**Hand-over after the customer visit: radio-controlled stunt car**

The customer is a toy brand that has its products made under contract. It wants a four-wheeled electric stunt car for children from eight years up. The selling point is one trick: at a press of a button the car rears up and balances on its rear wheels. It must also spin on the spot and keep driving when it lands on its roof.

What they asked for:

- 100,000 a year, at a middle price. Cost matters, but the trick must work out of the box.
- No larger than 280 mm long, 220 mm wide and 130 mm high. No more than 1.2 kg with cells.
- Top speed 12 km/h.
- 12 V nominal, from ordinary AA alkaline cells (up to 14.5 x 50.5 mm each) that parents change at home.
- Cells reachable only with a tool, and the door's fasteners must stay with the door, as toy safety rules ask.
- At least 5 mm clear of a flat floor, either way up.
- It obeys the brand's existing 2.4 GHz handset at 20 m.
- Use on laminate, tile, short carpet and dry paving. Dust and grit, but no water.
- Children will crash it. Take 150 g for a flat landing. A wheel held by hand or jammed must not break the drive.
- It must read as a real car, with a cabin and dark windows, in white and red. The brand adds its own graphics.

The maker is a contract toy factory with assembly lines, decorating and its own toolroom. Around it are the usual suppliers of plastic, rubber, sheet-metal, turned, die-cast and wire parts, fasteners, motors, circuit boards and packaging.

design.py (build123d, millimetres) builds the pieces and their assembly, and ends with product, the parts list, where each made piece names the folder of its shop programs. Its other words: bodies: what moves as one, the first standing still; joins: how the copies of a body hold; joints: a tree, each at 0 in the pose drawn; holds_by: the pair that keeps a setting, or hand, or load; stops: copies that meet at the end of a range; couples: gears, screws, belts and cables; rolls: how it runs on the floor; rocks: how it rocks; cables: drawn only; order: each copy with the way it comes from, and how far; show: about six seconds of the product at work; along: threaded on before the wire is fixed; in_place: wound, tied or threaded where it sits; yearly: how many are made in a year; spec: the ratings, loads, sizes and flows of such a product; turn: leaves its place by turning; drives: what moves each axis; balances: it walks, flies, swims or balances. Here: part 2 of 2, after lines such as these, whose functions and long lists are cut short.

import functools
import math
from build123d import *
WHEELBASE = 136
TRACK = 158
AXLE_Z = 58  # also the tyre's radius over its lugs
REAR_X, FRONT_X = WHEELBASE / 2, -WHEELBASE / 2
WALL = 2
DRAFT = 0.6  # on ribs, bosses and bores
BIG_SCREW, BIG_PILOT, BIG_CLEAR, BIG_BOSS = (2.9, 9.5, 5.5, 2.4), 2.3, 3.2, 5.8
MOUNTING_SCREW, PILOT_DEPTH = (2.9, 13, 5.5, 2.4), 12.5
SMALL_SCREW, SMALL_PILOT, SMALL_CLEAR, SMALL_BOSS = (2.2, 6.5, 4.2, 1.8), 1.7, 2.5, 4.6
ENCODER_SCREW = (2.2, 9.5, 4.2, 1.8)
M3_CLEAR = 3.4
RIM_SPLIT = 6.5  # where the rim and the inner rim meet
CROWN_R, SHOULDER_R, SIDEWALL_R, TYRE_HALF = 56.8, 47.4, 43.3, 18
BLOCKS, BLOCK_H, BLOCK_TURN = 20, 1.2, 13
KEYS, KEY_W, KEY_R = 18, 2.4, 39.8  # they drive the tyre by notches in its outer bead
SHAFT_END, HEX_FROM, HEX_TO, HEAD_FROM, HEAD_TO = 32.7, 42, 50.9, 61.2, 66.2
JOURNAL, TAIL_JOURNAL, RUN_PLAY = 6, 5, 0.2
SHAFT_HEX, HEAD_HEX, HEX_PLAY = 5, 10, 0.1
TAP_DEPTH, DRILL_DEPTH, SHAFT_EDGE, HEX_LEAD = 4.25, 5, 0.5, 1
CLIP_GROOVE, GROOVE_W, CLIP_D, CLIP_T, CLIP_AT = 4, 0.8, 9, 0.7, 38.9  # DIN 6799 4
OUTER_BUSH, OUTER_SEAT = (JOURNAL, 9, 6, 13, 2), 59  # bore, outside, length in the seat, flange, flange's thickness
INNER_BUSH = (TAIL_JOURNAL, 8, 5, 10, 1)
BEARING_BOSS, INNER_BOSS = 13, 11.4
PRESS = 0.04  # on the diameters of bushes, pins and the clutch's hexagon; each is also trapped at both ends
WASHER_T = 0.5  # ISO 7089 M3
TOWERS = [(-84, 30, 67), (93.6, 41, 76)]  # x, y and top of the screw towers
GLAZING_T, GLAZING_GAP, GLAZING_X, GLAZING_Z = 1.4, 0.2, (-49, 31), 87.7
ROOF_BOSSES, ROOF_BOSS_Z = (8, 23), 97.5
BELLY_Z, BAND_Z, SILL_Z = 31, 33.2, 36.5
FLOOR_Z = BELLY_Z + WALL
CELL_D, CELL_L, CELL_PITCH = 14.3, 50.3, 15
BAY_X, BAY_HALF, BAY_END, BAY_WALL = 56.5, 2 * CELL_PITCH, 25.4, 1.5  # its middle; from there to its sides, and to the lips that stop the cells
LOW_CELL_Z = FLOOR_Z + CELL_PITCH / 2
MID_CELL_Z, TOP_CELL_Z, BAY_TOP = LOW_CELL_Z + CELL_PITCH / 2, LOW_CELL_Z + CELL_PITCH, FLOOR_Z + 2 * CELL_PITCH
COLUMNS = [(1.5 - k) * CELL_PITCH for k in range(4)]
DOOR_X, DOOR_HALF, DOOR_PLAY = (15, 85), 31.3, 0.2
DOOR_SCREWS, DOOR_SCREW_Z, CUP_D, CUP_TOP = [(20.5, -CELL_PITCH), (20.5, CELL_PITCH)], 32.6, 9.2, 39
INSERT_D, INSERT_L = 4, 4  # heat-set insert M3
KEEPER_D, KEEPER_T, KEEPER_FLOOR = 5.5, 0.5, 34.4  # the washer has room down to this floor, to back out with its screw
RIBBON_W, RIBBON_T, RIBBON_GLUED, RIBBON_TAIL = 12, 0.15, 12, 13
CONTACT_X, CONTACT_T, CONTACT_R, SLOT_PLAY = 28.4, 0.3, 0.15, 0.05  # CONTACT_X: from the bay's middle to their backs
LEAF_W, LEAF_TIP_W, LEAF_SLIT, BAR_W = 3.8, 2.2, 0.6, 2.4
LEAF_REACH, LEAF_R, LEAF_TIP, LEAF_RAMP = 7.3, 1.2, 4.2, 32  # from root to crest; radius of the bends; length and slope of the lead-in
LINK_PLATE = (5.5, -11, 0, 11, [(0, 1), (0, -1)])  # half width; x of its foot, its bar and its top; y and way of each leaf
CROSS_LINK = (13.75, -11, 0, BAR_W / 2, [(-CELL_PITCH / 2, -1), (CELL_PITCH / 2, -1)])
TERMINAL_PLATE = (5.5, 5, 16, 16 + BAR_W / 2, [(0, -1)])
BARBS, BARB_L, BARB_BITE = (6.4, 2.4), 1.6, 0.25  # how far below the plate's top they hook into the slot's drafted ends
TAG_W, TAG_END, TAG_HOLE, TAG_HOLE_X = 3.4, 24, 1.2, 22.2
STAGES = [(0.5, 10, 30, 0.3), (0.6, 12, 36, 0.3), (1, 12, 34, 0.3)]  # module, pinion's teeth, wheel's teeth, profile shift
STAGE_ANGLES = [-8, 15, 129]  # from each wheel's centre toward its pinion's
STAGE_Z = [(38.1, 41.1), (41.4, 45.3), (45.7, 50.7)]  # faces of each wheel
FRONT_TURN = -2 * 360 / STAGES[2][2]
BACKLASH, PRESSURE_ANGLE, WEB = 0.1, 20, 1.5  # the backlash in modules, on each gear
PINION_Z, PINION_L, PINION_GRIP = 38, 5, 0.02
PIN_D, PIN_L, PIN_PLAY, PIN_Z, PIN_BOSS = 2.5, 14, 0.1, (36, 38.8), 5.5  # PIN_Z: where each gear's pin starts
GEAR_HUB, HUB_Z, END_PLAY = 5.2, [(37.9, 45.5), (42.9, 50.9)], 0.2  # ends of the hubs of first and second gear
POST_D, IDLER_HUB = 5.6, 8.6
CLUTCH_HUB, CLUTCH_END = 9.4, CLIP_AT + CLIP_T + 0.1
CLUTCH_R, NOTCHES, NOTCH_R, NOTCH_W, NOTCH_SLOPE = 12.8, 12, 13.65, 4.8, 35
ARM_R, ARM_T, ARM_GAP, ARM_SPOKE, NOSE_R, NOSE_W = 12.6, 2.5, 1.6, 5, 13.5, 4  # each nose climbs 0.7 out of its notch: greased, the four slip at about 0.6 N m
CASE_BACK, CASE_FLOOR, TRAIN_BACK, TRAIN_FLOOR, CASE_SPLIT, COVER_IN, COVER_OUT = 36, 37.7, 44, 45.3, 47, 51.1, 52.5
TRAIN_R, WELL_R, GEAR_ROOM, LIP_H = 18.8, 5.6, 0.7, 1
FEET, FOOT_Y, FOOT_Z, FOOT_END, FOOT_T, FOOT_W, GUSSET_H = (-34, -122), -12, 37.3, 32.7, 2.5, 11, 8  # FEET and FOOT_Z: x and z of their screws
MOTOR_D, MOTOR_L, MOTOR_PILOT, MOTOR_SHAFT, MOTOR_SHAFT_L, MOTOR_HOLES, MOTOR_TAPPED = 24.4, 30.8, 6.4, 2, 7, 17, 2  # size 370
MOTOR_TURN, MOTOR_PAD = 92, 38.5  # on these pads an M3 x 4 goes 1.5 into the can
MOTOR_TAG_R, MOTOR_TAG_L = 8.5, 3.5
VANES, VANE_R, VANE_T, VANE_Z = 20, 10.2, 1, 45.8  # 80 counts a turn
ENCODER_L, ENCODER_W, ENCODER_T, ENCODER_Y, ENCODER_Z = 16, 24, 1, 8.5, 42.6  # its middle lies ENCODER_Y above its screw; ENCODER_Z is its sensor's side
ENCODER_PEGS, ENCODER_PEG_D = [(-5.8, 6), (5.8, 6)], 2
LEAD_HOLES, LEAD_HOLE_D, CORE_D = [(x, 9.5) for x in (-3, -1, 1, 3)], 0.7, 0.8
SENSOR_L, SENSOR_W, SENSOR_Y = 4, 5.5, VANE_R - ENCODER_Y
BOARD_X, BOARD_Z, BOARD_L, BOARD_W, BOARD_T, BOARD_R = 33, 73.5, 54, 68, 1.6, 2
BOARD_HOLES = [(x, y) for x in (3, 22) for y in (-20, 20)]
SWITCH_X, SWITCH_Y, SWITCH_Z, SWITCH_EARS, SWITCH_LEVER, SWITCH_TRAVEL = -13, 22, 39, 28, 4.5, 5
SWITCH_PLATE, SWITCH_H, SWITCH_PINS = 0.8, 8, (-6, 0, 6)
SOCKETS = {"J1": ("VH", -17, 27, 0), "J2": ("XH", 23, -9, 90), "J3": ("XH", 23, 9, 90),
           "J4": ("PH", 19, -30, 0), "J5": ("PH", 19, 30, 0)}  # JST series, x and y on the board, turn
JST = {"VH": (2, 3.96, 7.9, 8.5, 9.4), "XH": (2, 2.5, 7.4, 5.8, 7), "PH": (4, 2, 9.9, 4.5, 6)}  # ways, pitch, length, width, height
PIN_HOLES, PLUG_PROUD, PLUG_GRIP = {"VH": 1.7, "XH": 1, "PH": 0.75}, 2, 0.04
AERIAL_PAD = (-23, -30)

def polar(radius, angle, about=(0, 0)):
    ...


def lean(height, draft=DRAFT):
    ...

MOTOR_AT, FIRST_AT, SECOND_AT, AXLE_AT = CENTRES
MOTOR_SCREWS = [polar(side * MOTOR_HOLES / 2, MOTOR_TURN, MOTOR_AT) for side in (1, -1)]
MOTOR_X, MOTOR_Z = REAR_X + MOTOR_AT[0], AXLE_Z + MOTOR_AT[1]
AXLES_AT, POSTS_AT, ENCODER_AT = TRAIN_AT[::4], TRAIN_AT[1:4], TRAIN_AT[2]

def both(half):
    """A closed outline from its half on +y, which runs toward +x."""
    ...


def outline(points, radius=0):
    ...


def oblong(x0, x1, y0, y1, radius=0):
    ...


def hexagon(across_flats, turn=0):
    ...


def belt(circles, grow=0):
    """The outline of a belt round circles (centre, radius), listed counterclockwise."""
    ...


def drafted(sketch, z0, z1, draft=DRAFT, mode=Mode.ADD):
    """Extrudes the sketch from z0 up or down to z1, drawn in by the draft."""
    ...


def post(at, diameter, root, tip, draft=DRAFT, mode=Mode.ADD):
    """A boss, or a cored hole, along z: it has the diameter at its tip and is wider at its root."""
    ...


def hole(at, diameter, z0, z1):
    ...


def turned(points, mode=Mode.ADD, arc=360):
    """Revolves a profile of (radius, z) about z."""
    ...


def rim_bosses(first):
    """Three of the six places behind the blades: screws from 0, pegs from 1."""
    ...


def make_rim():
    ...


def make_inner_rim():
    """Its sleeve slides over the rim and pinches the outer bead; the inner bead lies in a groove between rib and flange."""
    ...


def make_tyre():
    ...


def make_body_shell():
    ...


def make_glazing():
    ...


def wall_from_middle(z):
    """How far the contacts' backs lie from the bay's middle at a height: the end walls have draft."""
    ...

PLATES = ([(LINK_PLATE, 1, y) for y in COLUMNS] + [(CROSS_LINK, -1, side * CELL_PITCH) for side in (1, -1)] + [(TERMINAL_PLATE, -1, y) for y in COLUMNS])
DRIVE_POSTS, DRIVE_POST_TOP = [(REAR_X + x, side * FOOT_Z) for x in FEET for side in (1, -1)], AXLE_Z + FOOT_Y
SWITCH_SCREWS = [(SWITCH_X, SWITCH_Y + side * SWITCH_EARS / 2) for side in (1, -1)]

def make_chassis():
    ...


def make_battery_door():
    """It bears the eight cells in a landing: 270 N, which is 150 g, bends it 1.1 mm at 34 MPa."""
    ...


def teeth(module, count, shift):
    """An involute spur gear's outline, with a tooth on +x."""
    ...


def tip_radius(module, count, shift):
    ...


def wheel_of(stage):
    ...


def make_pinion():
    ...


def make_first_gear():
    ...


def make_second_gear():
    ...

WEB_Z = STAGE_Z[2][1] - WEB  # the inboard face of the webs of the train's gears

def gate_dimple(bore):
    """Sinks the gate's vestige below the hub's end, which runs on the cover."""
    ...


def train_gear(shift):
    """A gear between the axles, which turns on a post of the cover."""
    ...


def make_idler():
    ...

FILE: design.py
def make_encoder_gear():
    """The middle gear: its crown of vanes runs through the light barrier."""
    blank, half = train_gear(wheel_of(2)[2]), math.pi * VANE_R / VANES / 2
    with BuildPart() as gear:
        add(blank)
        with PolarLocations(VANE_R, VANES):
            drafted(oblong(-VANE_T / 2 - 0.05, VANE_T / 2 + 0.05, -half, half), WEB_Z, VANE_Z)
    return gear.part


def detent(width, apex):
    """A blunt V on +x: a notch of the clutch, or a nose."""
    side = apex - width / 2 * math.tan(math.radians(NOTCH_SLOPE))
    return outline([(ARM_R - 1, -width / 2), (side, -width / 2), (apex, 0), (side, width / 2), (ARM_R - 1, width / 2)])


def make_output_gear():
    """It turns freely on the clutch hub, and drives it by the notches in its rim."""
    low, high = STAGE_Z[2]
    with BuildSketch() as notched:
        Circle(CLUTCH_R)
        with PolarLocations(0, NOTCHES, 180 / NOTCHES):
            add(detent(NOTCH_W, NOTCH_R))
    with BuildPart() as gear:
        drafted(teeth(*wheel_of(2)), low, high, 0)
        post((0, 0), CLUTCH_HUB + 2 * WEB, high, COVER_IN - END_PLAY, 0)
        drafted(notched.sketch, low, WEB_Z, 0, Mode.SUBTRACT)
        hole((0, 0), CLUTCH_HUB + RUN_PLAY, low, COVER_IN)
        gate_dimple(CLUTCH_HUB)
    return gear.part


def make_clutch_hub():
    """Four curved arms on two spokes. At rest their noses just fill the gear's notches, so that the arms do not creep."""
    inner, outer, first = CLUTCH_END, HEX_TO, 180 / NOTCHES
    with BuildSketch() as spider:
        for angle in (first, 180 - first, 180 + first, -first):
            add(Rot(0, 0, angle) * detent(NOSE_W, NOTCH_R + 0.03))
        Circle(NOSE_R, mode=Mode.INTERSECT)
        Circle(ARM_R)
        Circle(ARM_R - ARM_T, mode=Mode.SUBTRACT)
        Rectangle(2 * NOSE_R, ARM_GAP, mode=Mode.SUBTRACT)
        Rectangle(ARM_SPOKE, 2 * ARM_R - ARM_T)
        fillet([v for v in spider.vertices() if abs(abs(v.X) - ARM_SPOKE / 2) < 0.01], 1)
    with BuildPart() as hub:
        drafted(spider.sketch, STAGE_Z[2][0], WEB_Z - 0.1, 0)
        post((0, 0), CLUTCH_HUB, STAGE_Z[2][0], inner)
        post((0, 0), CLUTCH_HUB, STAGE_Z[2][0], outer, 0)
        drafted(hexagon(SHAFT_HEX - PRESS), inner, outer, 0, Mode.SUBTRACT)
        post((0, 0), JOURNAL, inner, HEX_FROM + HEX_LEAD, mode=Mode.SUBTRACT)
        turned([(0, outer), (JOURNAL / 2 + 0.1, outer), (0, outer - JOURNAL / 2 - 0.1)], Mode.SUBTRACT)  # lead-in
    return hub.part


def shaft_profile():
    """Radius and z of the half shaft's shank, from its chamfered tail to the fillet under its head."""
    tail, journal, corner = (TAIL_JOURNAL - RUN_PLAY) / 2, (JOURNAL - RUN_PLAY) / 2, SHAFT_HEX / math.sqrt(3)
    return [(0, SHAFT_END), (tail - SHAFT_EDGE, SHAFT_END), (tail, SHAFT_END + SHAFT_EDGE), (tail, HEX_FROM), (corner, HEX_FROM + HEX_LEAD), (corner, HEX_TO),
            (journal, HEX_TO), (journal, HEAD_FROM)]


def make_half_shaft():
    corner, groove_end = HEAD_HEX / math.sqrt(3), CLIP_AT + CLIP_T
    with BuildPart() as shaft:
        turned(shaft_profile() + [(corner + 0.1, HEAD_FROM), (corner + 0.1, HEAD_TO - 0.5), (HEAD_HEX / 2 - 0.1, HEAD_TO), (0, HEAD_TO)])
        fillet(shaft.edges().filter_by_position(Axis.Z, HEAD_FROM, HEAD_FROM).sort_by(SortBy.RADIUS)[0], SHAFT_EDGE)
        for across_flats, z0, z1 in ((SHAFT_HEX, HEX_FROM, HEX_TO), (HEAD_HEX, HEAD_FROM, HEAD_TO)):
            with BuildSketch(Plane.XY.offset(z0)):
                Circle(HEAD_HEX)
                add(hexagon(across_flats), mode=Mode.SUBTRACT)
            extrude(amount=z1 - z0, mode=Mode.SUBTRACT)
        turned([(CLIP_GROOVE / 2, groove_end - GROOVE_W), (JOURNAL, groove_end - GROOVE_W), (JOURNAL, groove_end), (CLIP_GROOVE / 2, groove_end)], Mode.SUBTRACT)
        turned([(0, HEAD_TO), (1.5, HEAD_TO), (1.5, HEAD_TO - TAP_DEPTH), (1.25, HEAD_TO - TAP_DEPTH), (1.25, HEAD_TO - DRILL_DEPTH), (0, HEAD_TO - DRILL_DEPTH - 0.75)], Mode.SUBTRACT)  # M3
    return shaft.part


def flanged_bush(bore, outside, length, flange, thickness):
    """Its flange stands on z = 0. It has a lead-in at both ends, and its outside has its seat's draft, so that it bears over its whole length."""
    inner, outer = bore / 2, outside / 2
    with BuildPart() as bush:
        turned([(inner, 0.3 - length), (inner + 0.3, -length), (outer - 0.3, -length), (outer, 0.5 - length), (outer + lean(length - 0.5), 0), (flange / 2, 0), (flange / 2, thickness),
                (inner + SHAFT_EDGE, thickness), (inner, thickness - SHAFT_EDGE)])
    return bush.part


def make_inner_bush():
    return flanged_bush(*INNER_BUSH)


def make_outer_bush():
    return flanged_bush(*OUTER_BUSH)


SCREW_ROOM = 3.5  # round the heads of the motor's screws
TRAIN_ROOM = [(at, TRAIN_R) for at in AXLES_AT]
HEAD_ROOM = [(AXLE_AT, WELL_R), (MOTOR_SCREWS[1], SCREW_ROOM), (MOTOR_AT, SCREW_ROOM + 1), (MOTOR_SCREWS[0], SCREW_ROOM), (SECOND_AT, tip_radius(*wheel_of(1)) + GEAR_ROOM)]
ROOMS = (TRAIN_ROOM, HEAD_ROOM)
EAR_PLACES = [(TRAIN_ROOM[0], -45), (HEAD_ROOM[-1], 140), (TRAIN_ROOM[1], 225)]  # the circle that each ear stands on, and which way
CASE_EARS = [polar(radius + WALL + 2.4, angle, centre) for (centre, radius), angle in EAR_PLACES]
CASE_SCREWS = [(at, CASE_SPLIT - WALL) for at in CASE_EARS] + [(at, TRAIN_BACK) for at in POSTS_AT[::2]]  # and the z of their heads
PINS = list(zip((FIRST_AT, SECOND_AT), PIN_Z, HUB_Z))
PIN_CAP = 0.9  # over the end of a pin


def case_ears(z0, z1):
    for at, (_, angle) in zip(CASE_EARS, EAR_PLACES):
        with Locations(Location(at, angle)):
            drafted(belt([((0, 0), SMALL_BOSS / 2), ((-2.2, 0), 1.9)]), z0, z1)


def lead_in(at, diameter, mouth, way):
    """The chamfer at the mouth of a bore that runs that way along z."""
    add(Solid.make_cone(diameter / 2 + 0.3, diameter / 2 - 0.1, 0.4, Plane((*at, mouth), z_dir=(0, 0, way))), mode=Mode.SUBTRACT)


def bush_seat(at, sizes, mouth):
    _, outside, length, *_ = sizes
    post(at, outside - PRESS - 2 * lean(0.5), mouth, mouth - length, mode=Mode.SUBTRACT)
    lead_in(at, outside, mouth, -1)


def foot_hole(x, length=FOOT_T + 0.4):
    return Solid.make_cylinder(BIG_CLEAR / 2, length, Plane((x, FOOT_Y + FOOT_T + 0.1, FOOT_Z), z_dir=(0, -1, 0)))


def on_encoder_board(x, y):
    return ENCODER_AT[0] + x, ENCODER_AT[1] + ENCODER_Y + y


def make_left_gear_case():
    """The inboard half: it carries the motor, the inner bushes and the encoder board, and goes on last."""
    sole, top = FOOT_Y - 0.05, FOOT_Y + FOOT_T + 0.05
    with BuildPart() as case:
        drafted(belt(TRAIN_ROOM, WALL), CASE_SPLIT, TRAIN_BACK, 1)
        drafted(belt(HEAD_ROOM, WALL), CASE_SPLIT, CASE_BACK, 1)
        case_ears(CASE_SPLIT, CASE_SPLIT - WALL)
        post(AXLES_AT[1], 2 * (WELL_R + WEB), TRAIN_BACK, CASE_BACK, 1)
        for at in AXLES_AT:
            post(at, INNER_BOSS, CASE_BACK, CASE_FLOOR - INNER_BUSH[2])
        # feet, each with two gussets
        for x in FEET:
            drafted(oblong(x - FOOT_W / 2, x + FOOT_W / 2, sole, top), TRAIN_BACK, FOOT_END, 0.5)
            for middle in (x - FOOT_W / 2 + 1, x + FOOT_W / 2 - 1):
                loft([Pos(0, 0, z) * oblong(middle - half, middle + half, top - 1, top + rise) for z, half, rise in ((TRAIN_BACK, 0.7, GUSSET_H), (FOOT_END, 0.55, 0.5))], ruled=True)
            add(foot_hole(x), mode=Mode.SUBTRACT)
        # the encoder board's seat and pegs, and the window for its sensor
        post(ENCODER_AT, POST_D, TRAIN_BACK, ENCODER_Z)
        for at in ENCODER_PEGS:
            post(on_encoder_board(*at), ENCODER_PEG_D + 1.2, TRAIN_BACK, ENCODER_Z)
            post(on_encoder_board(*at), ENCODER_PEG_D - 0.3, ENCODER_Z, ENCODER_Z - ENCODER_T - 0.5, 4)
        with Locations(on_encoder_board(0, SENSOR_Y)):
            drafted(oblong(-SENSOR_L / 2 - 0.3, SENSOR_L / 2 + 0.3, -SENSOR_W / 2 - 0.3, SENSOR_W / 2 + 0.3), TRAIN_BACK, TRAIN_FLOOR, 0, Mode.SUBTRACT)
        # rooms of the gears, and the rebate for the cover's lip
        for room, floor in zip(ROOMS, (TRAIN_FLOOR, CASE_FLOOR)):
            drafted(belt(room), CASE_SPLIT, floor, 1, Mode.SUBTRACT)
            drafted(belt(room, WALL / 2), CASE_SPLIT, CASE_SPLIT - LIP_H - 0.2, 2, Mode.SUBTRACT)
        post(AXLES_AT[1], 2 * WELL_R, TRAIN_FLOOR, CASE_FLOOR, 1, Mode.SUBTRACT)
        # face for a 370 motor: pilot and two M3 screws
        hole(MOTOR_AT, MOTOR_PILOT + 0.1, CASE_BACK, CASE_FLOOR)
        for at in MOTOR_SCREWS:
            post(at, 2 * SCREW_ROOM + 0.4, CASE_FLOOR, MOTOR_PAD, 0)
            hole(at, M3_CLEAR, CASE_BACK, MOTOR_PAD)
        # seats of pins and bushes, and holes for the screws
        post(SECOND_AT, PIN_BOSS, CASE_FLOOR, HUB_Z[1][0] - END_PLAY)
        for at, start, (inner, _) in PINS:
            hole(at, PIN_D + PRESS, start, inner)
            lead_in(at, PIN_D, inner - END_PLAY, -1)
        for at in AXLES_AT:
            bush_seat(at, INNER_BUSH, CASE_FLOOR)
        for at in CASE_EARS + POSTS_AT:
            hole(at, SMALL_CLEAR, ENCODER_Z, CASE_SPLIT)
    return case.part


def make_left_gear_cover():
    """The outboard half: the shafts and all gears are set up on it, in the open."""
    with BuildPart() as cover:
        for room in ROOMS:
            drafted(belt(room, WALL), CASE_SPLIT, COVER_OUT)
            drafted(belt(room, WALL / 2 - 0.05), CASE_SPLIT, CASE_SPLIT - LIP_H, 2)  # lip
        case_ears(CASE_SPLIT, COVER_OUT - 0.5)
        for room in ROOMS:
            drafted(belt(room, -0.05), CASE_SPLIT - LIP_H, COVER_IN, mode=Mode.SUBTRACT)
        for at in AXLES_AT:
            post(at, BEARING_BOSS - 0.2, COVER_OUT, OUTER_SEAT)
            bush_seat(at, OUTER_BUSH, OUTER_SEAT)
            hole(at, JOURNAL + 0.6, COVER_IN, OUTER_SEAT)
        post(FIRST_AT, PIN_BOSS - 0.5, COVER_IN, HUB_Z[0][1] + END_PLAY)
        post(SECOND_AT, PIN_BOSS, COVER_OUT, PIN_Z[1] + PIN_L + PIN_CAP)
        for at, start, (_, outer) in PINS:
            hole(at, PIN_D - PRESS, outer, start + PIN_L)
            lead_in(at, PIN_D, outer + END_PLAY, 1)
        for at in POSTS_AT:
            post(at, POST_D - lean(COVER_IN - TRAIN_FLOOR), COVER_IN, TRAIN_FLOOR)
            post(at, SMALL_PILOT - 0.1, TRAIN_FLOOR, COVER_OUT - 0.9, mode=Mode.SUBTRACT)
        chamfer(cover.edges().filter_by_position(Axis.Z, TRAIN_FLOOR, TRAIN_FLOOR).group_by(SortBy.RADIUS)[-1], 0.3)
        for at in CASE_EARS:
            post(at, SMALL_PILOT - 0.1, CASE_SPLIT, COVER_OUT, mode=Mode.SUBTRACT)
    return cover.part


def mirror_image(left):
    return mirror(left, about=Plane.XY)


def make_right_gear_case():
    return mirror_image(make_left_gear_case())


def make_right_gear_cover():
    return mirror_image(make_left_gear_cover())


# ---- Contacts and boards

def leaf_shape(plate, way):
    """Where a leaf starts, how steeply its arm rises and how long the arm is, when its crest lies on a cell's end."""
    root, bends = plate[2] + way * BAR_W / 2, 2 * LEAF_R + CONTACT_T
    height = wall_from_middle(MID_CELL_Z + root + way * LEAF_REACH) - CONTACT_T - CELL_L / 2
    arm = math.sqrt(LEAF_REACH ** 2 + height ** 2 - 2 * bends * height)
    return root, math.degrees(math.atan2(height - bends, LEAF_REACH) + math.atan2(bends, arm)), arm


def leaf(rise, arm):
    """A tapered leaf along +x. Its arm and its tip are ramps, so that a cell slides past it either way."""
    middle = LEAF_R + CONTACT_T / 2
    with BuildPart() as solid:
        with BuildLine(Plane.XZ) as path:
            root = JernArc((0, CONTACT_T / 2), (1, 0), middle, rise)
            straight = PolarLine(root @ 1, arm, rise)
            crest = JernArc(straight @ 1, straight % 1, middle, -rise - LEAF_RAMP)
            PolarLine(crest @ 1, LEAF_TIP, -LEAF_RAMP)
        with BuildSketch(Plane((0, 0, CONTACT_T / 2), x_dir=(0, 1, 0), z_dir=(1, 0, 0))):
            Rectangle(LEAF_W, CONTACT_T)
        sweep(path=path.line)
        taper = [(-1, LEAF_W / 2), ((root @ 1).X, LEAF_W / 2), ((straight @ 1).X, LEAF_TIP_W / 2), (2 * LEAF_REACH, LEAF_TIP_W / 2)]
        drafted(outline(both(taper)), -1, LEAF_REACH, 0, Mode.INTERSECT)
    return solid.part


def contact_frame(plate):
    """The flat part of a contact: a bar with a rail on each side of each leaf, and a terminal's tag. Its edges and their hooked barbs follow the slot's draft."""
    half, foot, bar, top, leaves = plate

    def on_edge(x, proud=0):
        return x, half + lean(top - x) + proud

    barbs = [point for x in (top - below for below in BARBS) for point in (on_edge(x), on_edge(x, SLOT_PLAY + BARB_BITE + CONTACT_R / 3), on_edge(x + BARB_L))]
    tag = [(top, TAG_W / 2), (TAG_END, TAG_W / 2)] if plate is TERMINAL_PLATE else []
    lane = LEAF_W / 2 + LEAF_SLIT

    def lanes(way, end):
        root = bar + way * BAR_W / 2
        return [point for y, own in leaves[::-way] if own == way
                for point in ((end, y + way * lane), (root, y + way * lane), (root, y - way * lane), (end, y - way * lane))]

    edge = [on_edge(foot), *barbs, on_edge(top), *tag]
    return lanes(-1, foot) + edge + lanes(1, top) + [(x, -y) for x, y in edge[::-1]]


def contact(plate):
    leaves = [(leaf_shape(plate, way), y, way) for y, way in plate[4]]
    leaves = [Location((root, y), 90 - 90 * way) * leaf(rise, arm) for (root, rise, arm), y, way in leaves]
    with BuildPart() as solid:
        drafted(outline(contact_frame(plate), CONTACT_R), 0, CONTACT_T, 0)
        add(leaves)
        if plate is TERMINAL_PLATE:
            hole((TAG_HOLE_X, 0), TAG_HOLE, 0, CONTACT_T)
    return solid.part


def make_link_plate():
    return contact(LINK_PLATE)


def make_cross_link():
    return contact(CROSS_LINK)


def make_terminal_plate():
    return contact(TERMINAL_PLATE)


def ways(series):
    count, pitch = JST[series][:2]
    return [(k - (count - 1) / 2) * pitch for k in range(count)]


def socket_pins(reference):
    series, x, y, turn = SOCKETS[reference]
    return [polar(along, turn, (x, y)) for along in ways(series)]


def make_main_board():
    with BuildPart() as board:
        extrude(oblong(-BOARD_L / 2, BOARD_L / 2, -BOARD_W / 2, BOARD_W / 2, BOARD_R), BOARD_T)
        for at in BOARD_HOLES:
            hole(at, SMALL_CLEAR, 0, BOARD_T)
        for reference, (series, *_) in SOCKETS.items():
            for at in socket_pins(reference):
                hole(at, PIN_HOLES[series], 0, BOARD_T)
    return board.part


def make_encoder_board():
    with BuildPart() as board:
        extrude(oblong(-ENCODER_L / 2, ENCODER_L / 2, -ENCODER_W / 2, ENCODER_W / 2), ENCODER_T)
        hole((0, -ENCODER_Y), SMALL_CLEAR, 0, ENCODER_T)
        for places, diameter in ((ENCODER_PEGS, ENCODER_PEG_D), (LEAD_HOLES, LEAD_HOLE_D)):
            for at in places:
                hole(at, diameter, 0, ENCODER_T)
    return board.part


# ---- Bought parts

def pan_head(diameter, height):
    turned([(0, 0), (diameter / 2, 0), (diameter / 2, 0.55 * height), (0.32 * diameter, height), (0, height)])
    for turn in (0, 90):  # cross recess
        with Locations(Location((0, 0), turn)):
            drafted(oblong(-0.28 * diameter, 0.28 * diameter, -0.06 * diameter, 0.06 * diameter), height, 0.35 * height, 0, Mode.SUBTRACT)


def tapping_screw(thread, length, head, height):
    with BuildPart() as screw:
        pan_head(head, height)
        turned([(0, 0), (thread / 2, 0), (thread / 2, 0.8 * thread - length), (0.1 * thread, -length), (0, -length)])
    return screw.part


def m3_screw(length):
    with BuildPart() as screw:
        pan_head(5.6, 2.4)
        turned([(0, 0), (1.5, 0), (1.5, 0.35 - length), (1.15, -length), (0, -length)])
    return screw.part


def make_washer():
    with BuildPart() as washer:
        turned([(1.6, 0), (3.5, 0), (3.5, WASHER_T), (1.6, WASHER_T)])
    return washer.part


def make_insert():
    with BuildPart() as insert:
        turned([(1.5, 0), (INSERT_D / 2, 0), (INSERT_D / 2, -INSERT_L), (1.5, -INSERT_L)])
    return insert.part


def make_keeper():
    with BuildPart() as washer:
        turned([(1.5, 0), (KEEPER_D / 2, 0), (KEEPER_D / 2, KEEPER_T), (1.5, KEEPER_T)])
    return washer.part


def make_pull_ribbon():
    """From one side wall of the bay over the cells and down the other; its tail lies behind the door."""
    def run(inset):
        half, low = BAY_HALF - inset, FLOOR_Z + 0.1 + inset
        return [(half + lean(RIBBON_GLUED - inset), BAY_TOP - RIBBON_GLUED), (half, BAY_TOP - inset), (-half, BAY_TOP - inset),
                (-half - lean(BAY_TOP - inset - low), low), (RIBBON_TAIL - BAY_HALF, low)]

    with BuildPart() as ribbon:
        extrude(Plane.YZ.offset(BAY_X) * outline(run(0) + run(RIBBON_T)[::-1]), RIBBON_W / 2, both=True)
    return ribbon.part


def make_e_clip():
    with BuildPart() as clip:
        with BuildSketch():
            Circle(CLIP_D / 2)
            Circle(CLIP_GROOVE / 2, mode=Mode.SUBTRACT)
            with Locations((CLIP_D / 2, 0)):
                Rectangle(CLIP_D, 0.85 * CLIP_GROOVE, mode=Mode.SUBTRACT)
        extrude(amount=CLIP_T)
    return clip.part


def make_gear_pin():
    with BuildPart() as pin:
        post((0, 0), PIN_D, 0, PIN_L, 0)
        chamfer(pin.edges().filter_by(GeomType.CIRCLE), 0.25)
    return pin.part


def make_motor():
    cap = 5
    with BuildPart() as motor:
        post((0, 0), MOTOR_D, 0, cap - MOTOR_L, 0)
        fillet(motor.faces().sort_by(Axis.Z)[-1].edges(), 0.9)
        post((0, 0), MOTOR_D - 1, cap - MOTOR_L, -MOTOR_L, 0)  # end cap
        post((0, 0), MOTOR_PILOT, 0, 1.7, 0)
        post((0, 0), MOTOR_PILOT, -MOTOR_L, -MOTOR_L - 1.7, 0)  # rear bearing
        hole((0, 0), MOTOR_SHAFT + 0.04, -3, 2)
        for side in (1, -1):
            hole((side * MOTOR_HOLES / 2, 0), 3, 0, -MOTOR_TAPPED - 0.5)
            drafted(oblong(side * MOTOR_TAG_R - 0.2, side * MOTOR_TAG_R + 0.2, -1.2, 1.2), -MOTOR_L, -MOTOR_L - MOTOR_TAG_L, 0)
    return motor.part


def make_motor_shaft():
    with BuildPart() as shaft:
        post((0, 0), MOTOR_SHAFT, -2.9, MOTOR_SHAFT_L, 0)
        post((0, 0), MOTOR_SHAFT + PINION_GRIP, MOTOR_SHAFT_L - PINION_L + 0.5, MOTOR_SHAFT_L, 0)  # over its fine knurl
        chamfer(shaft.edges().group_by(Axis.Z)[-1], 0.2)
    return shaft.part


def make_capacitor():
    """A ceramic disc whose legs are bent to the motor's tags."""
    with BuildPart() as capacitor:
        with BuildLine() as legs:
            FilletPolyline((-MOTOR_TAG_R, -1.2), (-MOTOR_TAG_R, -7), (MOTOR_TAG_R, -7), (MOTOR_TAG_R, -1.2), radius=2)
        with BuildSketch(Plane(legs.line @ 0, z_dir=legs.line % 0)):
            Circle(0.25)
        sweep(path=legs.line)
        post((0, -7.5), 5, -1.1, 1.1, 0)
    return capacitor.part


def make_light_barrier():
    with BuildPart() as sensor:
        extrude(oblong(-SENSOR_L / 2, SENSOR_L / 2, -SENSOR_W / 2, SENSOR_W / 2), 5.7)
        drafted(oblong(-SENSOR_L / 2, SENSOR_L / 2, -1.5, 1.5), 1.3, 5.7, 0, Mode.SUBTRACT)
    return sensor.part


def make_cell():
    with BuildPart() as cell:
        radius, top = CELL_D / 2, CELL_L - 1.2
        turned([(0, 0), (radius - 0.4, 0), (radius, 0.5), (radius, top - 0.5), (radius - 0.4, top), (2.55, top), (2.55, CELL_L), (0, CELL_L)])
    return cell.part

def make_fuse():
    with BuildPart() as fuse:
        extrude(oblong(-11, 11, -1.25, 1.25), 0.15)
        extrude(oblong(-5.5, 5.5, -1.85, 1.85), 0.8)
    return fuse.part


def make_switch_body():
    with BuildPart() as body:
        extrude(oblong(-SWITCH_EARS / 2 - 3, SWITCH_EARS / 2 + 3, -4.5, 4.5, 2), SWITCH_PLATE)
        extrude(oblong(-10.5, 10.5, -5.5, 5.5), SWITCH_H)
        run = (SWITCH_LEVER + SWITCH_TRAVEL) / 2
        drafted(oblong(-run - 0.05, run + 0.05, -SWITCH_LEVER / 2 - 0.1, SWITCH_LEVER / 2 + 0.1), 0, 3, 0, Mode.SUBTRACT)
        for x in SWITCH_PINS:
            drafted(oblong(x - 0.25, x + 0.25, -1.2, 1.2), SWITCH_H, SWITCH_H + 4, 0)
        for side in (1, -1):
            hole((side * SWITCH_EARS / 2, 0), SMALL_CLEAR, 0, SWITCH_PLATE)
    return body.part


def make_switch_lever():
    with BuildPart() as lever:
        drafted(oblong(-SWITCH_LEVER / 2, SWITCH_LEVER / 2, -SWITCH_LEVER / 2, SWITCH_LEVER / 2, 0.5), 2.95, BELLY_Z - SWITCH_Z - 2, 0)
    return lever.part


def socket(series):
    length, width, height = JST[series][2:]
    with BuildPart() as housing:
        extrude(oblong(-length / 2, length / 2, -width / 2, width / 2), height)
        drafted(oblong(0.7 - length / 2, length / 2 - 0.7, 0.7 - width / 2, width / 2 - 0.7), 1.8, height, 0, Mode.SUBTRACT)
        drafted(oblong(-1, 1, 0, width / 2), 2.5, height, 0, Mode.SUBTRACT)  # keyway
        for x in ways(series):
            post((x, 0), PIN_HOLES[series] - 0.15, 0, -BOARD_T - 1.5, 0)
    return housing.part


def plug(series):
    length, width, height = JST[series][2:]
    half_length, half_width = ((size + PLUG_GRIP) / 2 - 0.7 for size in (length, width))
    with BuildPart() as housing:
        drafted(oblong(-half_length, half_length, -half_width, half_width), 1.8, height + PLUG_PROUD, 0)
        drafted(oblong(-0.9, 0.9, 0, width / 2), 2.6, height + PLUG_PROUD, 0)  # key
        drafted(oblong(-length / 2, length / 2, -half_width, half_width), height + PLUG_PROUD - 0.8, height + PLUG_PROUD, 0)  # grip
    return housing.part


# ---- Places

SIDES = (-1, 1)  # left, right
CORNERS = [(REAR_X, -1, 0), (REAR_X, 1, 0), (FRONT_X, -1, FRONT_TURN), (FRONT_X, 1, FRONT_TURN)]  # axle, side, how the wheel stands
OVER = Rot(180, 0, 0)


def axle(x=REAR_X):
    """The frame of the drives: on the axle in the car's middle plane, z to the left."""
    return Location((x, 0, AXLE_Z), (90, 0, 0))


def outward(side, at=(0, 0), z=0, turn=0, x=REAR_X):
    """A place on one side, z from the middle plane and pointing away from it."""
    place = axle(x) * Pos(*at, -side * z) * Rot(0, 0, turn)
    return place * OVER if side > 0 else place


def on_shafts(z=0):
    return [outward(side, z=z, turn=turn, x=x) for x, side, turn in CORNERS]


def meshing(stage, wheel_turn):
    """How a stage's pinion stands, so that it meshes with its wheel."""
    (_, few, many, _), toward = STAGES[stage], STAGE_ANGLES[stage]
    return toward + 180 + 180 / few - (wheel_turn - toward) * many / few


SECOND_TURN = meshing(2, 0)
FIRST_TURN = meshing(1, SECOND_TURN)
PINION_TURN = meshing(0, FIRST_TURN)
IDLER_TURN = 180 / STAGES[2][2]
IDLERS = [(at, side) for at in POSTS_AT[::2] for side in SIDES]
LAYERS = (TOP_CELL_Z, LOW_CELL_Z)
CELLS = [(y, z, 1 if (column + layer) % 2 else -1) for layer, z in enumerate(LAYERS) for column, y in enumerate(COLUMNS)]  # y, z, which way its plus end points


def on_bay_wall(end, y):
    slope = math.radians(DRAFT)
    return Plane((BAY_X + end * CONTACT_X, y, MID_CELL_Z), x_dir=(-end * math.sin(slope), 0, math.cos(slope)), z_dir=(-end * math.cos(slope), 0, -math.sin(slope))).location


def on_plates(shape):
    return [on_bay_wall(end, y) for plate, end, y in PLATES if plate is shape]


def on_encoder(side):
    return outward(side, on_encoder_board(0, 0), ENCODER_Z - ENCODER_T, 90 + 90 * side)


def on_board(reference):
    _, x, y, turn = SOCKETS[reference]
    return Location((BOARD_X + x, y, BOARD_Z + BOARD_T), (0, 0, turn))


def on_motor(side, z=0):
    return outward(side, MOTOR_AT, CASE_BACK + z, MOTOR_TURN + 90 + 90 * side)


ON_SWITCH = Location((SWITCH_X, SWITCH_Y, SWITCH_Z), (0, 0, 90))

if __name__ == "__main__":
    tyre, rim, inner_rim, shaft = make_tyre(), make_rim(), make_inner_rim(), make_half_shaft()
    big_screw, small_screw, mounting_screw, encoder_screw = (tapping_screw(*sizes) for sizes in (BIG_SCREW, SMALL_SCREW, MOUNTING_SCREW, ENCODER_SCREW))
    wheel_screw, door_screw, motor_screw, insert, keeper = m3_screw(6), m3_screw(10), m3_screw(4), make_insert(), make_keeper()
    washer, clip, inner_bush, outer_bush, pin = make_washer(), make_e_clip(), make_inner_bush(), make_outer_bush(), make_gear_pin()
    motor, motor_shaft, capacitor, pinion = make_motor(), make_motor_shaft(), make_capacitor(), make_pinion()
    first_gear, second_gear, output_gear, clutch_hub, idler = make_first_gear(), make_second_gear(), make_output_gear(), make_clutch_hub(), make_idler()
    encoder_gear, encoder_board, light_barrier = make_encoder_gear(), make_encoder_board(), make_light_barrier()
    link, cross_link, terminal, cell = make_link_plate(), make_cross_link(), make_terminal_plate(), make_cell()
    sockets, plugs = {series: socket(series) for series in JST}, {series: plug(series) for series in JST}
    wheels = on_shafts(TRACK / 2)
    assembly = Compound(children=[
        Location() * make_chassis(),  # Chassis-1
        Location() * make_body_shell(),  # Body shell-1
        Location() * make_glazing(),  # Glazing-1
        Location() * make_battery_door(),  # Battery door-1
        *[Pos(x, side * y, z - WALL) * OVER * big_screw for x, y, z in TOWERS for side in SIDES],  # Shell screw
        *[Pos(x, 0, ROOF_BOSS_Z - GLAZING_T) * OVER * small_screw for x in ROOF_BOSSES],  # Glazing screw
        *[Pos(*at, DOOR_SCREW_Z) * OVER * door_screw for at in DOOR_SCREWS],  # Door screw
        *[Pos(*at, CUP_TOP) * OVER * insert for at in DOOR_SCREWS],  # Door insert
        *[Pos(*at, CUP_TOP - KEEPER_T) * keeper for at in DOOR_SCREWS],  # Retaining washer
        Location() * make_pull_ribbon(),  # Pull ribbon-1
        *[axle(x) * Location((0, 0, -side * TRACK / 2), math.remainder(turn, 360 / KEYS)) * tyre for x, side, turn in CORNERS],  # Tyre
        *[place * rim for place in wheels],  # Rim
        *[place * inner_rim for place in wheels],  # Inner rim
        *[place * Pos(*at, RIM_SPLIT - WALL) * OVER * small_screw for place in wheels for at in rim_bosses(0)],  # Rim screw
        *[place * washer for place in on_shafts(HEAD_TO + WALL)],  # Wheel washer
        *[place * wheel_screw for place in on_shafts(HEAD_TO + WALL + WASHER_T)],  # Wheel screw
        *[place * shaft for place in on_shafts()],  # Half shaft
        *[outward(side, z=CLIP_AT, turn=-90, x=x) * clip for x, side, _ in CORNERS],  # E-clip
        *[place * inner_bush for place in on_shafts(CASE_FLOOR)],  # Inner bush
        *[place * outer_bush for place in on_shafts(OUTER_SEAT)],  # Outer bush
        *[place * output_gear for place in on_shafts()],  # Output gear
        *[place * clutch_hub for place in on_shafts()],  # Clutch hub
        *[Pos(*at, DRIVE_POST_TOP + FOOT_T) * mounting_screw for at in DRIVE_POSTS],  # Mounting screw
        axle() * make_left_gear_case(),  # Left gear case-1
        axle() * make_right_gear_case(),  # Right gear case-1
        axle() * make_left_gear_cover(),  # Left gear cover-1
        axle() * make_right_gear_cover(),  # Right gear cover-1
        *[outward(side, at, z) * OVER * small_screw for side in SIDES for at, z in CASE_SCREWS],  # Case screw
        *[on_motor(side) * motor for side in SIDES],  # Motor
        *[on_motor(side) * motor_shaft for side in SIDES],  # Motor shaft
        *[on_motor(side, -MOTOR_L - MOTOR_TAG_L / 2) * capacitor for side in SIDES],  # Suppression capacitor
        *[outward(side, at, MOTOR_PAD) * motor_screw for side in SIDES for at in MOTOR_SCREWS],  # Motor screw
        *[outward(side, MOTOR_AT, PINION_Z, PINION_TURN) * pinion for side in SIDES],  # Pinion
        *[outward(side, FIRST_AT, 0, FIRST_TURN) * first_gear for side in SIDES],  # First gear
        *[outward(side, SECOND_AT, 0, SECOND_TURN) * second_gear for side in SIDES],  # Second gear
        *[outward(side, at, start) * pin for at, start, _ in PINS for side in SIDES],  # Gear pin
        *[outward(side, at, 0, IDLER_TURN) * idler for at, side in IDLERS],  # Idler
        *[outward(side, ENCODER_AT) * encoder_gear for side in SIDES],  # Encoder gear
        *[on_encoder(side) * encoder_board for side in SIDES],  # Encoder board
        *[on_encoder(side) * Pos(0, SENSOR_Y, ENCODER_T) * light_barrier for side in SIDES],  # Light barrier
        *[on_encoder(side) * Pos(0, -ENCODER_Y) * OVER * encoder_screw for side in SIDES],  # Encoder screw
        *[place * link for place in on_plates(LINK_PLATE)],  # Link plate
        *[place * cross_link for place in on_plates(CROSS_LINK)],  # Cross link
        *[place * terminal for place in on_plates(TERMINAL_PLATE)],  # Terminal plate
        *[Plane((BAY_X - plus * CELL_L / 2, y, z), z_dir=(plus, 0, 0)).location * cell for y, z, plus in CELLS],  # Cell
        on_bay_wall(-1, 0) * Location((TAG_HOLE_X, 0, CONTACT_T), 90) * make_fuse(),  # Fuse-1
        ON_SWITCH * make_switch_body(),  # Switch body-1
        ON_SWITCH * Pos(SWITCH_TRAVEL / 2, 0, 0) * make_switch_lever(),  # Switch lever-1
        *[Pos(*at, SWITCH_Z + SWITCH_PLATE) * small_screw for at in SWITCH_SCREWS],  # Switch screw
        Pos(BOARD_X, 0, BOARD_Z) * make_main_board(),  # Main board-1
        *[Pos(BOARD_X + x, y, BOARD_Z + BOARD_T) * small_screw for x, y in BOARD_HOLES],  # Board screw
        on_board("J1") * sockets["VH"],  # Supply socket-1
        on_board("J1") * plugs["VH"],  # Supply plug-1
        *[on_board(reference) * sockets["XH"] for reference in ("J2", "J3")],  # Motor socket
        *[on_board(reference) * plugs["XH"] for reference in ("J2", "J3")],  # Motor plug
        *[on_board(reference) * sockets["PH"] for reference in ("J4", "J5")],  # Encoder socket
        *[on_board(reference) * plugs["PH"] for reference in ("J4", "J5")],  # Encoder plug
    ])


# ---- Product

UP, DOWN, FORWARD, BACK = [0, 0, 1], [0, 0, -1], [-1, 0, 0], [1, 0, 0]
WHEEL_NAMES = ["rear left wheel", "rear right wheel", "front left wheel", "front right wheel"]
HANDS = [(1, -1, "left"), (2, 1, "right")]  # number of the copies, side, name
GEARS = [("first gear", "First gear", 0, FIRST_AT), ("second gear", "Second gear", 0, SECOND_AT), ("rear idler", "Idler", 0, POSTS_AT[0]),
         ("encoder gear", "Encoder gear", 0, ENCODER_AT), ("front idler", "Idler", 2, POSTS_AT[2])]  # joint, piece, what its copies' numbers start after, place
GEAR_RATIOS = [many / few for _, few, many, _ in STAGES]
TOP_SPEED = 12  # km/h
WHEEL_SPEED = round(math.degrees(TOP_SPEED / 3.6 * 1000 / AXLE_Z))  # degrees a second
MOTOR_NAME = "small brushed DC motor 370, 12 V 7 W, 15000 rpm, knurled shaft 2 x 7"  # it stalls at 30 mN m and 4.2 A
SWITCH_NAME = "panel slide switch SPDT, 6 A 30 V, ears 28 apart, 5 mm travel"


def copies(name, first, last):
    return [f"{name}-{k}" for k in range(first, last + 1)]


def made(name, material, finish, **more):
    return {name: {"folder": name.lower().replace(" ", "_"), "material": material, "finish": finish, **more}}


def bought(name, what, material, finish, grams, **more):
    return {name: {"bought": what, "material": material, "finish": finish, "grams": grams, **more}}


def put(names, way=None, travel=20):
    step = {"put": [names] if isinstance(names, str) else names}
    return {**step, "from": way, "travel": travel} if way else step


def spot(place, x=0, y=0, z=0):
    return [round(v, 2) for v in (place * Pos(x, y, z)).position]


def plug_top(reference, way):
    series = SOCKETS[reference][0]
    return spot(on_board(reference), ways(series)[way], 0, JST[series][4] + PLUG_PROUD)


def lead(diameter, colour, *points):
    return {"d": diameter, "finish": f"{colour} plastic", "through": [["car", list(at), list(way)] for at, way in points]}


def motor_leads(side, reference):
    """From both tags forward between the motors, up behind the board and over to the plug."""
    low, high = sorted((spot(on_motor(side), x, 1.2, -MOTOR_L - MOTOR_TAG_L / 2) for x in (-MOTOR_TAG_R, MOTOR_TAG_R)), key=lambda at: at[2])
    near, far = sorted((plug_top(reference, way) for way in (0, 1)), key=lambda at: abs(at[1]))
    edge = BOARD_X + BOARD_L / 2
    return [lead(1.5, "red", (low, FORWARD), ((edge + 6, low[1], MOTOR_Z), UP), ((edge + 1.5, side * 4.5, near[2] + 5.5), FORWARD), (near, DOWN)),
            lead(1.5, "blue", (high, FORWARD), ((edge + 3, side * 7.5, far[2] + 8), FORWARD), (far, DOWN))]


def encoder_leads(side, reference):
    """From the holes of the encoder board, on its open side, back over the main board's edge to the plug: each hole to the way of its own number."""
    holes = [spot(on_encoder(side), x, y) for x, y in LEAD_HOLES]
    ends = [plug_top(reference, way) for way in range(4)]
    return [lead(CORE_D, colour, (hole, (0, -side, 0)), ((hole[0] + 5, side * (BOARD_W / 2 + k), hole[2] + 6), (0.6, 0, 0.8)),
                 ((BOARD_X, side * (BOARD_W / 2 + k), end[2] + 6), BACK), ((end[0] - 5, end[1] + side * 1.5, end[2] + 8 - k), BACK), (end, DOWN))
            for k, (colour, hole, end) in enumerate(zip(("black", "white", "yellow", "red"), holes[::-1], ends[::-1]))]


def supply_leads():
    """Plus through the switch, minus straight: both leave the fence at its open front, pass under the board and round its front edge."""
    plus, minus = (spot(on_bay_wall(-1, y), TAG_HOLE_X) for y in (COLUMNS[0], COLUMNS[-1]))
    common, on = (spot(ON_SWITCH, x, 0, SWITCH_H + 4) for x in SWITCH_PINS[1:])
    edge, crest, level = BOARD_X - BOARD_L / 2 - 3, plug_top("J1", 0)[2] + 5.5, plus[2] - 1
    return [lead(1.5, "red", (plus, FORWARD), ((edge, common[1], level - 1), (-0.95, 0, -0.3)), (common, DOWN)),
            lead(1.5, "red", (on, UP), ((edge - 3, on[1], BOARD_Z + 6), (0.4, 0, 0.9)), ((edge + 6, on[1], crest - 0.5), BACK), (plug_top("J1", 0), DOWN)),
            lead(1.5, "black", (minus, FORWARD), ((edge + 4, -CELL_PITCH / 2, level), (-0.4, 0.9, 0)), ((edge, CELL_PITCH, BOARD_Z + 7), (0, 0.4, 0.9)),
                 ((edge + 9, on[1] - 5, crest + 1), (0.9, 0.4, 0)), (plug_top("J1", 1), DOWN))]


def aerial():
    """A quarter wave at 2.4 GHz: 31 mm of wire."""
    x, y, z = BOARD_X + AERIAL_PAD[0], AERIAL_PAD[1], BOARD_Z + BOARD_T
    return lead(1, "white", ((x, y, z), UP), ((x - 6, y, z + 6), FORWARD), ((x - 27.5, y, z + 6), FORWARD))


def drive_steps(k, side, hand):
    out, inward, name, ends = [0, side, 0], [0, -side, 0], hand.title(), (k, k + 2)

    def pair(piece):
        return [f"{piece}-{n}" for n in ends]

    return [{"group": f"{hand} encoder", "steps": [put(f"Encoder board-{k}"), put(f"Light barrier-{k}", out)]},
            {"group": f"{hand} motor", "steps": [put([f"Motor-{k}", f"Motor shaft-{k}"]), put(f"Pinion-{k}", out), put(f"Suppression capacitor-{k}", inward)]},
            {"group": f"{hand} case", "steps": [put(f"{name} gear case-1"), put(pair("Inner bush"), out), put(f"@{hand} motor", inward),
                                                put(copies("Motor screw", 2 * k - 1, 2 * k), out)]},
            *[{"group": f"clutch {n}", "steps": [put(f"Output gear-{n}"), put(f"Clutch hub-{n}", inward)]} for n in ends],
            {"group": f"{hand} drive", "steps": [
                put(f"{name} gear cover-1"), put(pair("Outer bush"), out), put(pair("Gear pin"), inward), put(pair("Half shaft"), out, 35),
                *[put(f"@clutch {n}", inward, 25) for n in ends], put(pair("E-clip"), UP, 10), put(pair("Idler"), inward), put(f"Encoder gear-{k}", inward),
                put(f"Second gear-{k}", inward), put(f"First gear-{k}", inward), put(f"@{hand} case", inward, 25), put(copies("Case screw", 5 * k - 4, 5 * k), inward),
                put(f"@{hand} encoder", inward), put(f"Encoder screw-{k}", inward)]}]


def wheel_steps(k, side):
    out, inward = [0, side, 0], [0, -side, 0]
    return [{"group": WHEEL_NAMES[k - 1], "steps": [put(f"Rim-{k}"), put(f"Tyre-{k}", inward, 45), put(f"Inner rim-{k}", inward, 45), put(copies("Rim screw", 3 * k - 2, 3 * k), inward, 35)]},
            put(f"@{WHEEL_NAMES[k - 1]}", out, 30), put(f"Wheel washer-{k}", out, 35), put(f"Wheel screw-{k}", out, 40)]


CONTACTS = copies("Terminal plate", 1, 4), copies("Cross link", 1, 2), copies("Link plate", 1, 4)
SOCKET_PAIRS = [("Supply", 1), ("Motor", 1), ("Motor", 2), ("Encoder", 1), ("Encoder", 2)]

product = {
    "name": "Self-balancing RC stunt car",
    "yearly": 100000,
    "pieces": {
        **made("Chassis", "ABS", "#dcdcda plastic"),
        **made("Body shell", "ABS", "white plastic"),
        **made("Glazing", "PC", "#5c6663 plastic"),
        **made("Battery door", "ABS", "#dcdcda plastic"),
        **made("Tyre", "TPE", "#343735 rubber"),
        **made("Rim", "ABS", "#b80f20 plastic"),
        **made("Inner rim", "ABS", "#b80f20 plastic"),
        **made("Half shaft", "bolt steel 23MnB4", "blackened steel", threads=[{"male": False, "d": 3, "pitch": 0.5, "from": [0, 0, HEAD_TO], "to": [0, 0, HEAD_TO - TAP_DEPTH]}]),
        **made("Inner bush", "acetal (POM)", "black plastic"),
        **made("Outer bush", "acetal (POM)", "black plastic"),
        **made("Left gear case", "ABS", "black plastic"),
        **made("Right gear case", "ABS", "black plastic"),
        **made("Left gear cover", "ABS", "black plastic"),
        **made("Right gear cover", "ABS", "black plastic"),
        **made("Pinion", "brass C360", "brass"),
        **made("First gear", "PA6", "#e8e2cc plastic"),
        **made("Second gear", "acetal (POM)", "white plastic"),
        **made("Output gear", "PA6", "#e8e2cc plastic"),
        **made("Clutch hub", "acetal (POM)", "white plastic"),
        **made("Idler", "acetal (POM)", "white plastic"),
        **made("Encoder gear", "PA6", "black plastic"),
        **made("Link plate", "spring steel", "nickel", flexible=True),
        **made("Cross link", "spring steel", "nickel", flexible=True),
        **made("Terminal plate", "spring steel", "nickel", flexible=True),
        **made("Main board", "FR4", "green"),
        **made("Encoder board", "FR4", "green"),
        **bought("Motor", MOTOR_NAME, "steel", "zinc steel", 51,
                 threads=[{"male": False, "d": 3, "pitch": 0.5, "from": [side * MOTOR_HOLES / 2, 0, 0], "to": [side * MOTOR_HOLES / 2, 0, -MOTOR_TAPPED]} for side in SIDES]),
        **bought("Motor shaft", MOTOR_NAME, "steel", "steel", 0.3),
        **bought("Suppression capacitor", "ceramic disc capacitor 100 nF 50 V", "ceramic", "#c87a2a plastic", 0.2),
        **bought("Light barrier", "two-channel slotted optical sensor TCUT1600X01, gap 3", "epoxy", "black plastic", 0.1),
        **bought("Fuse", "resettable PTC strap fuse, holds 2.6 A, trips at 5.2 A, 16 V", "nickel", "nickel", 0.15),
        **bought("Switch body", SWITCH_NAME, "zinc steel", "zinc steel", 4),
        **bought("Switch lever", SWITCH_NAME, "pom", "white plastic", 0.3),
        **bought("Supply socket", "JST VH board socket B2P-VH, 10 A", "PA66", "white plastic", 0.7),
        **bought("Supply plug", "JST VH plug VHR-2N with crimp contacts, 10 A", "PA66", "white plastic", 0.7),
        **bought("Motor socket", "JST XH board socket B2B-XH-A, 3 A", "PA66", "white plastic", 0.3),
        **bought("Motor plug", "JST XH plug XHP-2 with crimp contacts, 3 A", "PA66", "white plastic", 0.3),
        **bought("Encoder socket", "JST PH board socket B4B-PH-K", "PA66", "white plastic", 0.3),
        **bought("Encoder plug", "JST PH plug PHR-4 with crimp contacts", "PA66", "white plastic", 0.3),
        **bought("Retaining washer", "retaining washer for M3 screws, 5.5 x 0.5", "PA66", "white plastic", 0.02),  # its bore grips the thread and is drawn stretched
        **bought("Pull ribbon", "polyester ribbon, 12 wide", "fabric", "red fabric", 0.2),
        "Cell": {"bought": "CELL AA", "grams": 23},  # alkaline
        "Gear pin": {"bought": "ISO2338 2.5x14"},
        "E-clip": {"bought": "DIN6799 4"},
        "Wheel washer": {"bought": "ISO7089 M3", "finish": "blackened steel"},
        "Wheel screw": {"bought": "ISO7045 M3x6", "finish": "blackened steel"},  # wheel and motor screws are bought with a nylon locking patch
        "Motor screw": {"bought": "ISO7045 M3x4"},
        "Door screw": {"bought": "ISO7045 M3x10"},
        "Door insert": {"bought": "INSERT M3x4"},
        "Shell screw": {"bought": "TAPPING 2.9x9.5"},
        "Mounting screw": {"bought": "TAPPING 2.9x13"},
        "Encoder screw": {"bought": "TAPPING 2.2x9.5"},
        **{f"{name} screw": {"bought": "TAPPING 2.2x6.5"} for name in ("Glazing", "Rim", "Case", "Switch", "Board")},
    },
    "bodies": {
        "car": ["Chassis-1"],
        **{name: [f"{piece}-{k}" for piece in ("Half shaft", "E-clip", "Clutch hub", "Output gear", "Rim", "Inner rim", "Tyre", "Wheel washer", "Wheel screw")]
           + copies("Rim screw", 3 * k - 2, 3 * k) for k, name in enumerate(WHEEL_NAMES, 1)},
        **{f"{hand} {name}": [f"{gear}-{k + later}"] for k, _, hand in HANDS for name, gear, later, _ in GEARS},
        **{f"{hand} rotor": [f"Motor shaft-{k}", f"Pinion-{k}"] for k, _, hand in HANDS},
        "switch lever": ["Switch lever-1"],
    },
    "joins": [
        *[[f"{outer}-{k}", f"{inner}-{k}", "press"] for k in range(1, 5) for outer, inner in (("Tyre", "Rim"), ("Clutch hub", "Half shaft"))],
        *[join for k, _, hand in HANDS for join in (
            [f"Pinion-{k}", f"Motor shaft-{k}", "press"],
            *[[f"{piece}-{n}", f"{hand.title()} gear {half}-1", "press"] for n in (k, k + 2)
              for piece, half in (("Gear pin", "cover"), ("Outer bush", "cover"), ("Inner bush", "case"))],
            [f"Suppression capacitor-{k}", f"Motor-{k}", "solder"], [f"Light barrier-{k}", f"Encoder board-{k}", "solder"])],
        *[["Fuse-1", plate, "solder"] for plate in copies("Terminal plate", 2, 3)],
        *[[plate, "Chassis-1", "press"] for plates in CONTACTS for plate in plates],
        *[[insert, "Chassis-1", "press"] for insert in copies("Door insert", 1, 2)],  # their knurls are melted into the bosses
        *[[f"Retaining washer-{k}", f"Door screw-{k}", "press"] for k in (1, 2)],
        ["Pull ribbon-1", "Chassis-1", "glue"],  # only at its end, on the bay's right wall
        # The plugs hold by their contacts and a ramp, and the supply plug by a latch
        *[join for name, k in SOCKET_PAIRS for join in ([f"{name} socket-{k}", "Main board-1", "solder"], [f"{name} plug-{k}", f"{name} socket-{k}", "press"])],
    ],
    "joints": [
        *[{"name": name, "type": "hinge", "on": "car", "moves": name, "at": [x, side * CASE_SPLIT, AXLE_Z], "axis": [0, -1, 0]} for name, (x, side, _) in zip(WHEEL_NAMES, CORNERS)],
        *[{"name": f"{hand} {name}", "type": "hinge", "on": "car", "moves": f"{hand} {name}", "at": spot(outward(side, at, CASE_SPLIT)), "axis": [0, -1, 0]}
          for _, side, hand in HANDS for name, *_, at in GEARS + [("rotor", MOTOR_AT)]],
        {"name": "power", "type": "slide", "on": "car", "moves": "switch lever", "at": spot(ON_SWITCH), "axis": [0, -1, 0], "range": [0, SWITCH_TRAVEL],
         "holds_by": ["Switch lever-1", "Switch body-1"]},
    ],
    "stops": [{"joint": "power", "at": at, "between": ["Switch lever-1", "Switch body-1"]} for at in (0, SWITCH_TRAVEL)],
    "couples": [couple for k, _, hand in HANDS for couple in (
        {"follows": f"{hand} second gear", "drive": f"rear {hand} wheel", "ratio": -GEAR_RATIOS[2], "between": [f"Second gear-{k}", f"Output gear-{k}"]},
        {"follows": f"{hand} first gear", "drive": f"{hand} second gear", "ratio": -GEAR_RATIOS[1], "between": [f"First gear-{k}", f"Second gear-{k}"]},
        {"follows": f"{hand} rotor", "drive": f"{hand} first gear", "ratio": -GEAR_RATIOS[0], "between": [f"Pinion-{k}", f"First gear-{k}"]},
        {"follows": f"{hand} rear idler", "drive": f"rear {hand} wheel", "ratio": -1, "between": [f"Idler-{k}", f"Output gear-{k}"]},
        {"follows": f"{hand} encoder gear", "drive": f"{hand} rear idler", "ratio": -1, "between": [f"Encoder gear-{k}", f"Idler-{k}"]},
        {"follows": f"{hand} front idler", "drive": f"{hand} encoder gear", "ratio": -1, "between": [f"Idler-{k + 2}", f"Encoder gear-{k}"]},
        {"follows": f"front {hand} wheel", "drive": f"{hand} front idler", "ratio": -1, "between": [f"Output gear-{k + 2}", f"Idler-{k + 2}"]})],
    # 25.5:1 at 85%: 4.6 mN m at best efficiency gives 0.1 N m, and 14.3 mN m at the 2 A that the cells give both stalled motors gives 0.31 N m.
    # Spinning on the spot on a floor with friction 0.8 takes 0.15 N m a side.
    "drives": [{"joint": f"rear {hand} wheel", "by": [f"Motor-{k}", f"Motor shaft-{k}"], "rated": 0.1, "peak": 0.31, "speed": WHEEL_SPEED} for k, _, hand in HANDS],
    "balances": True,
    "rolls": {"along": FORWARD, "wheels": [[name, f"Tyre-{k}"] for k, name in enumerate(WHEEL_NAMES, 1)]},
    "rocks": {"axis": [0, 1, 0], "centre": [REAR_X, 0, AXLE_Z], "range": [0, 180]},
    # Rails: 12 V from eight AA cells, 5.4 A peak, through the strap fuse and the slide switch to J1; 3.3 V, 60 mA, from the AMS1117 on the main board.
    # Left and right motor: an interlocked MOSFET bridge each, which a comparator chops at 2.7 A on its 0.05 ohm shunt, and a 1.1 A resettable fuse of its own; by J2 and J3 and two 22 AWG leads.
    # When the cells sag below 9 V the limit falls with them, which keeps the 3.3 V rail up. The processor reads both shunts, and cuts a drive that stays stalled.
    # Left and right encoder: 3.3 V, ground and two channels to the processor's timers, by J4 and J5 and four 28 AWG leads.
    # The inertial sensor and the 2.4 GHz transceiver are on the main board. The slide switch cuts both drives; they brake by shorting or reversing.
    "cables": [*supply_leads(), *motor_leads(-1, "J2"), *motor_leads(1, "J3"), *encoder_leads(-1, "J4"), *encoder_leads(1, "J5"), aerial()],
    "order": [
        *[step for hand in HANDS for step in drive_steps(*hand)],
        {"group": "door", "steps": [put("Battery door-1"), put(copies("Retaining washer", 1, 2), UP)]},
        {"group": "board", "steps": [put("Main board-1"), put([f"{name} socket-{k}" for name, k in SOCKET_PAIRS], UP)]},
        {"group": "shell", "steps": [put("Body shell-1"), put("Glazing-1", DOWN, 60), put(copies("Glazing screw", 1, 2), DOWN, 60)]},
        put("Chassis-1"), put(copies("Door insert", 1, 2), DOWN), *[put(plates, DOWN, 45) for plates in CONTACTS],
        put("Fuse-1", UP, 30), put(["Switch body-1", "Switch lever-1"], UP, 65), put(copies("Switch screw", 1, 2), UP, 60),
        *[put(f"@{hand} drive", UP, 60) for _, _, hand in HANDS], put(copies("Mounting screw", 1, 4), UP, 60),
        put("@board", UP, 30), put(copies("Board screw", 1, 4), UP, 30), put([f"{name} plug-{k}" for name, k in SOCKET_PAIRS], UP),
        put("@shell", UP, 60), put(copies("Shell screw", 1, 4), DOWN, 70),
        *[step for k, (_, side, _) in enumerate(CORNERS, 1) for step in wheel_steps(k, side)],
        put(copies("Cell", 1, 4), DOWN, 40), put(copies("Cell", 5, 8), DOWN, 25),
        {"put": ["Pull ribbon-1"], "in_place": "wound"},  # its end is glued in beforehand, and it wraps round the cells as they go in
        {"put": ["@door"], "turn": {"at": [DOOR_X[1], 0, BELLY_Z], "axis": [0, -1, 0], "angle": 20}, "path": [[-3.3, 0, -1.2], [0, 0, -20]]},
        put(copies("Door screw", 1, 2), DOWN),  # they come with the door, backed out and held by their washers
    ],
    "show": [
        {"move": {"roll": 600}, "seconds": 1},
        {"move": {"roll": -300}, "seconds": 0.7},
        {"move": {"roll": -600, "rock": 88}, "seconds": 0.6},
        {"move": {"roll": -100}, "seconds": 1.6},
        {"move": {"roll": -250}, "seconds": 1.2},
        {"move": {"rock": 0}, "seconds": 0.9},
    ],
    "spec": {"size": [WHEELBASE + 2 * AXLE_Z, TRACK + 2 * (TYRE_HALF + BLOCK_H), 2 * AXLE_Z], "volts": 12,
             "grams": 1000},
}
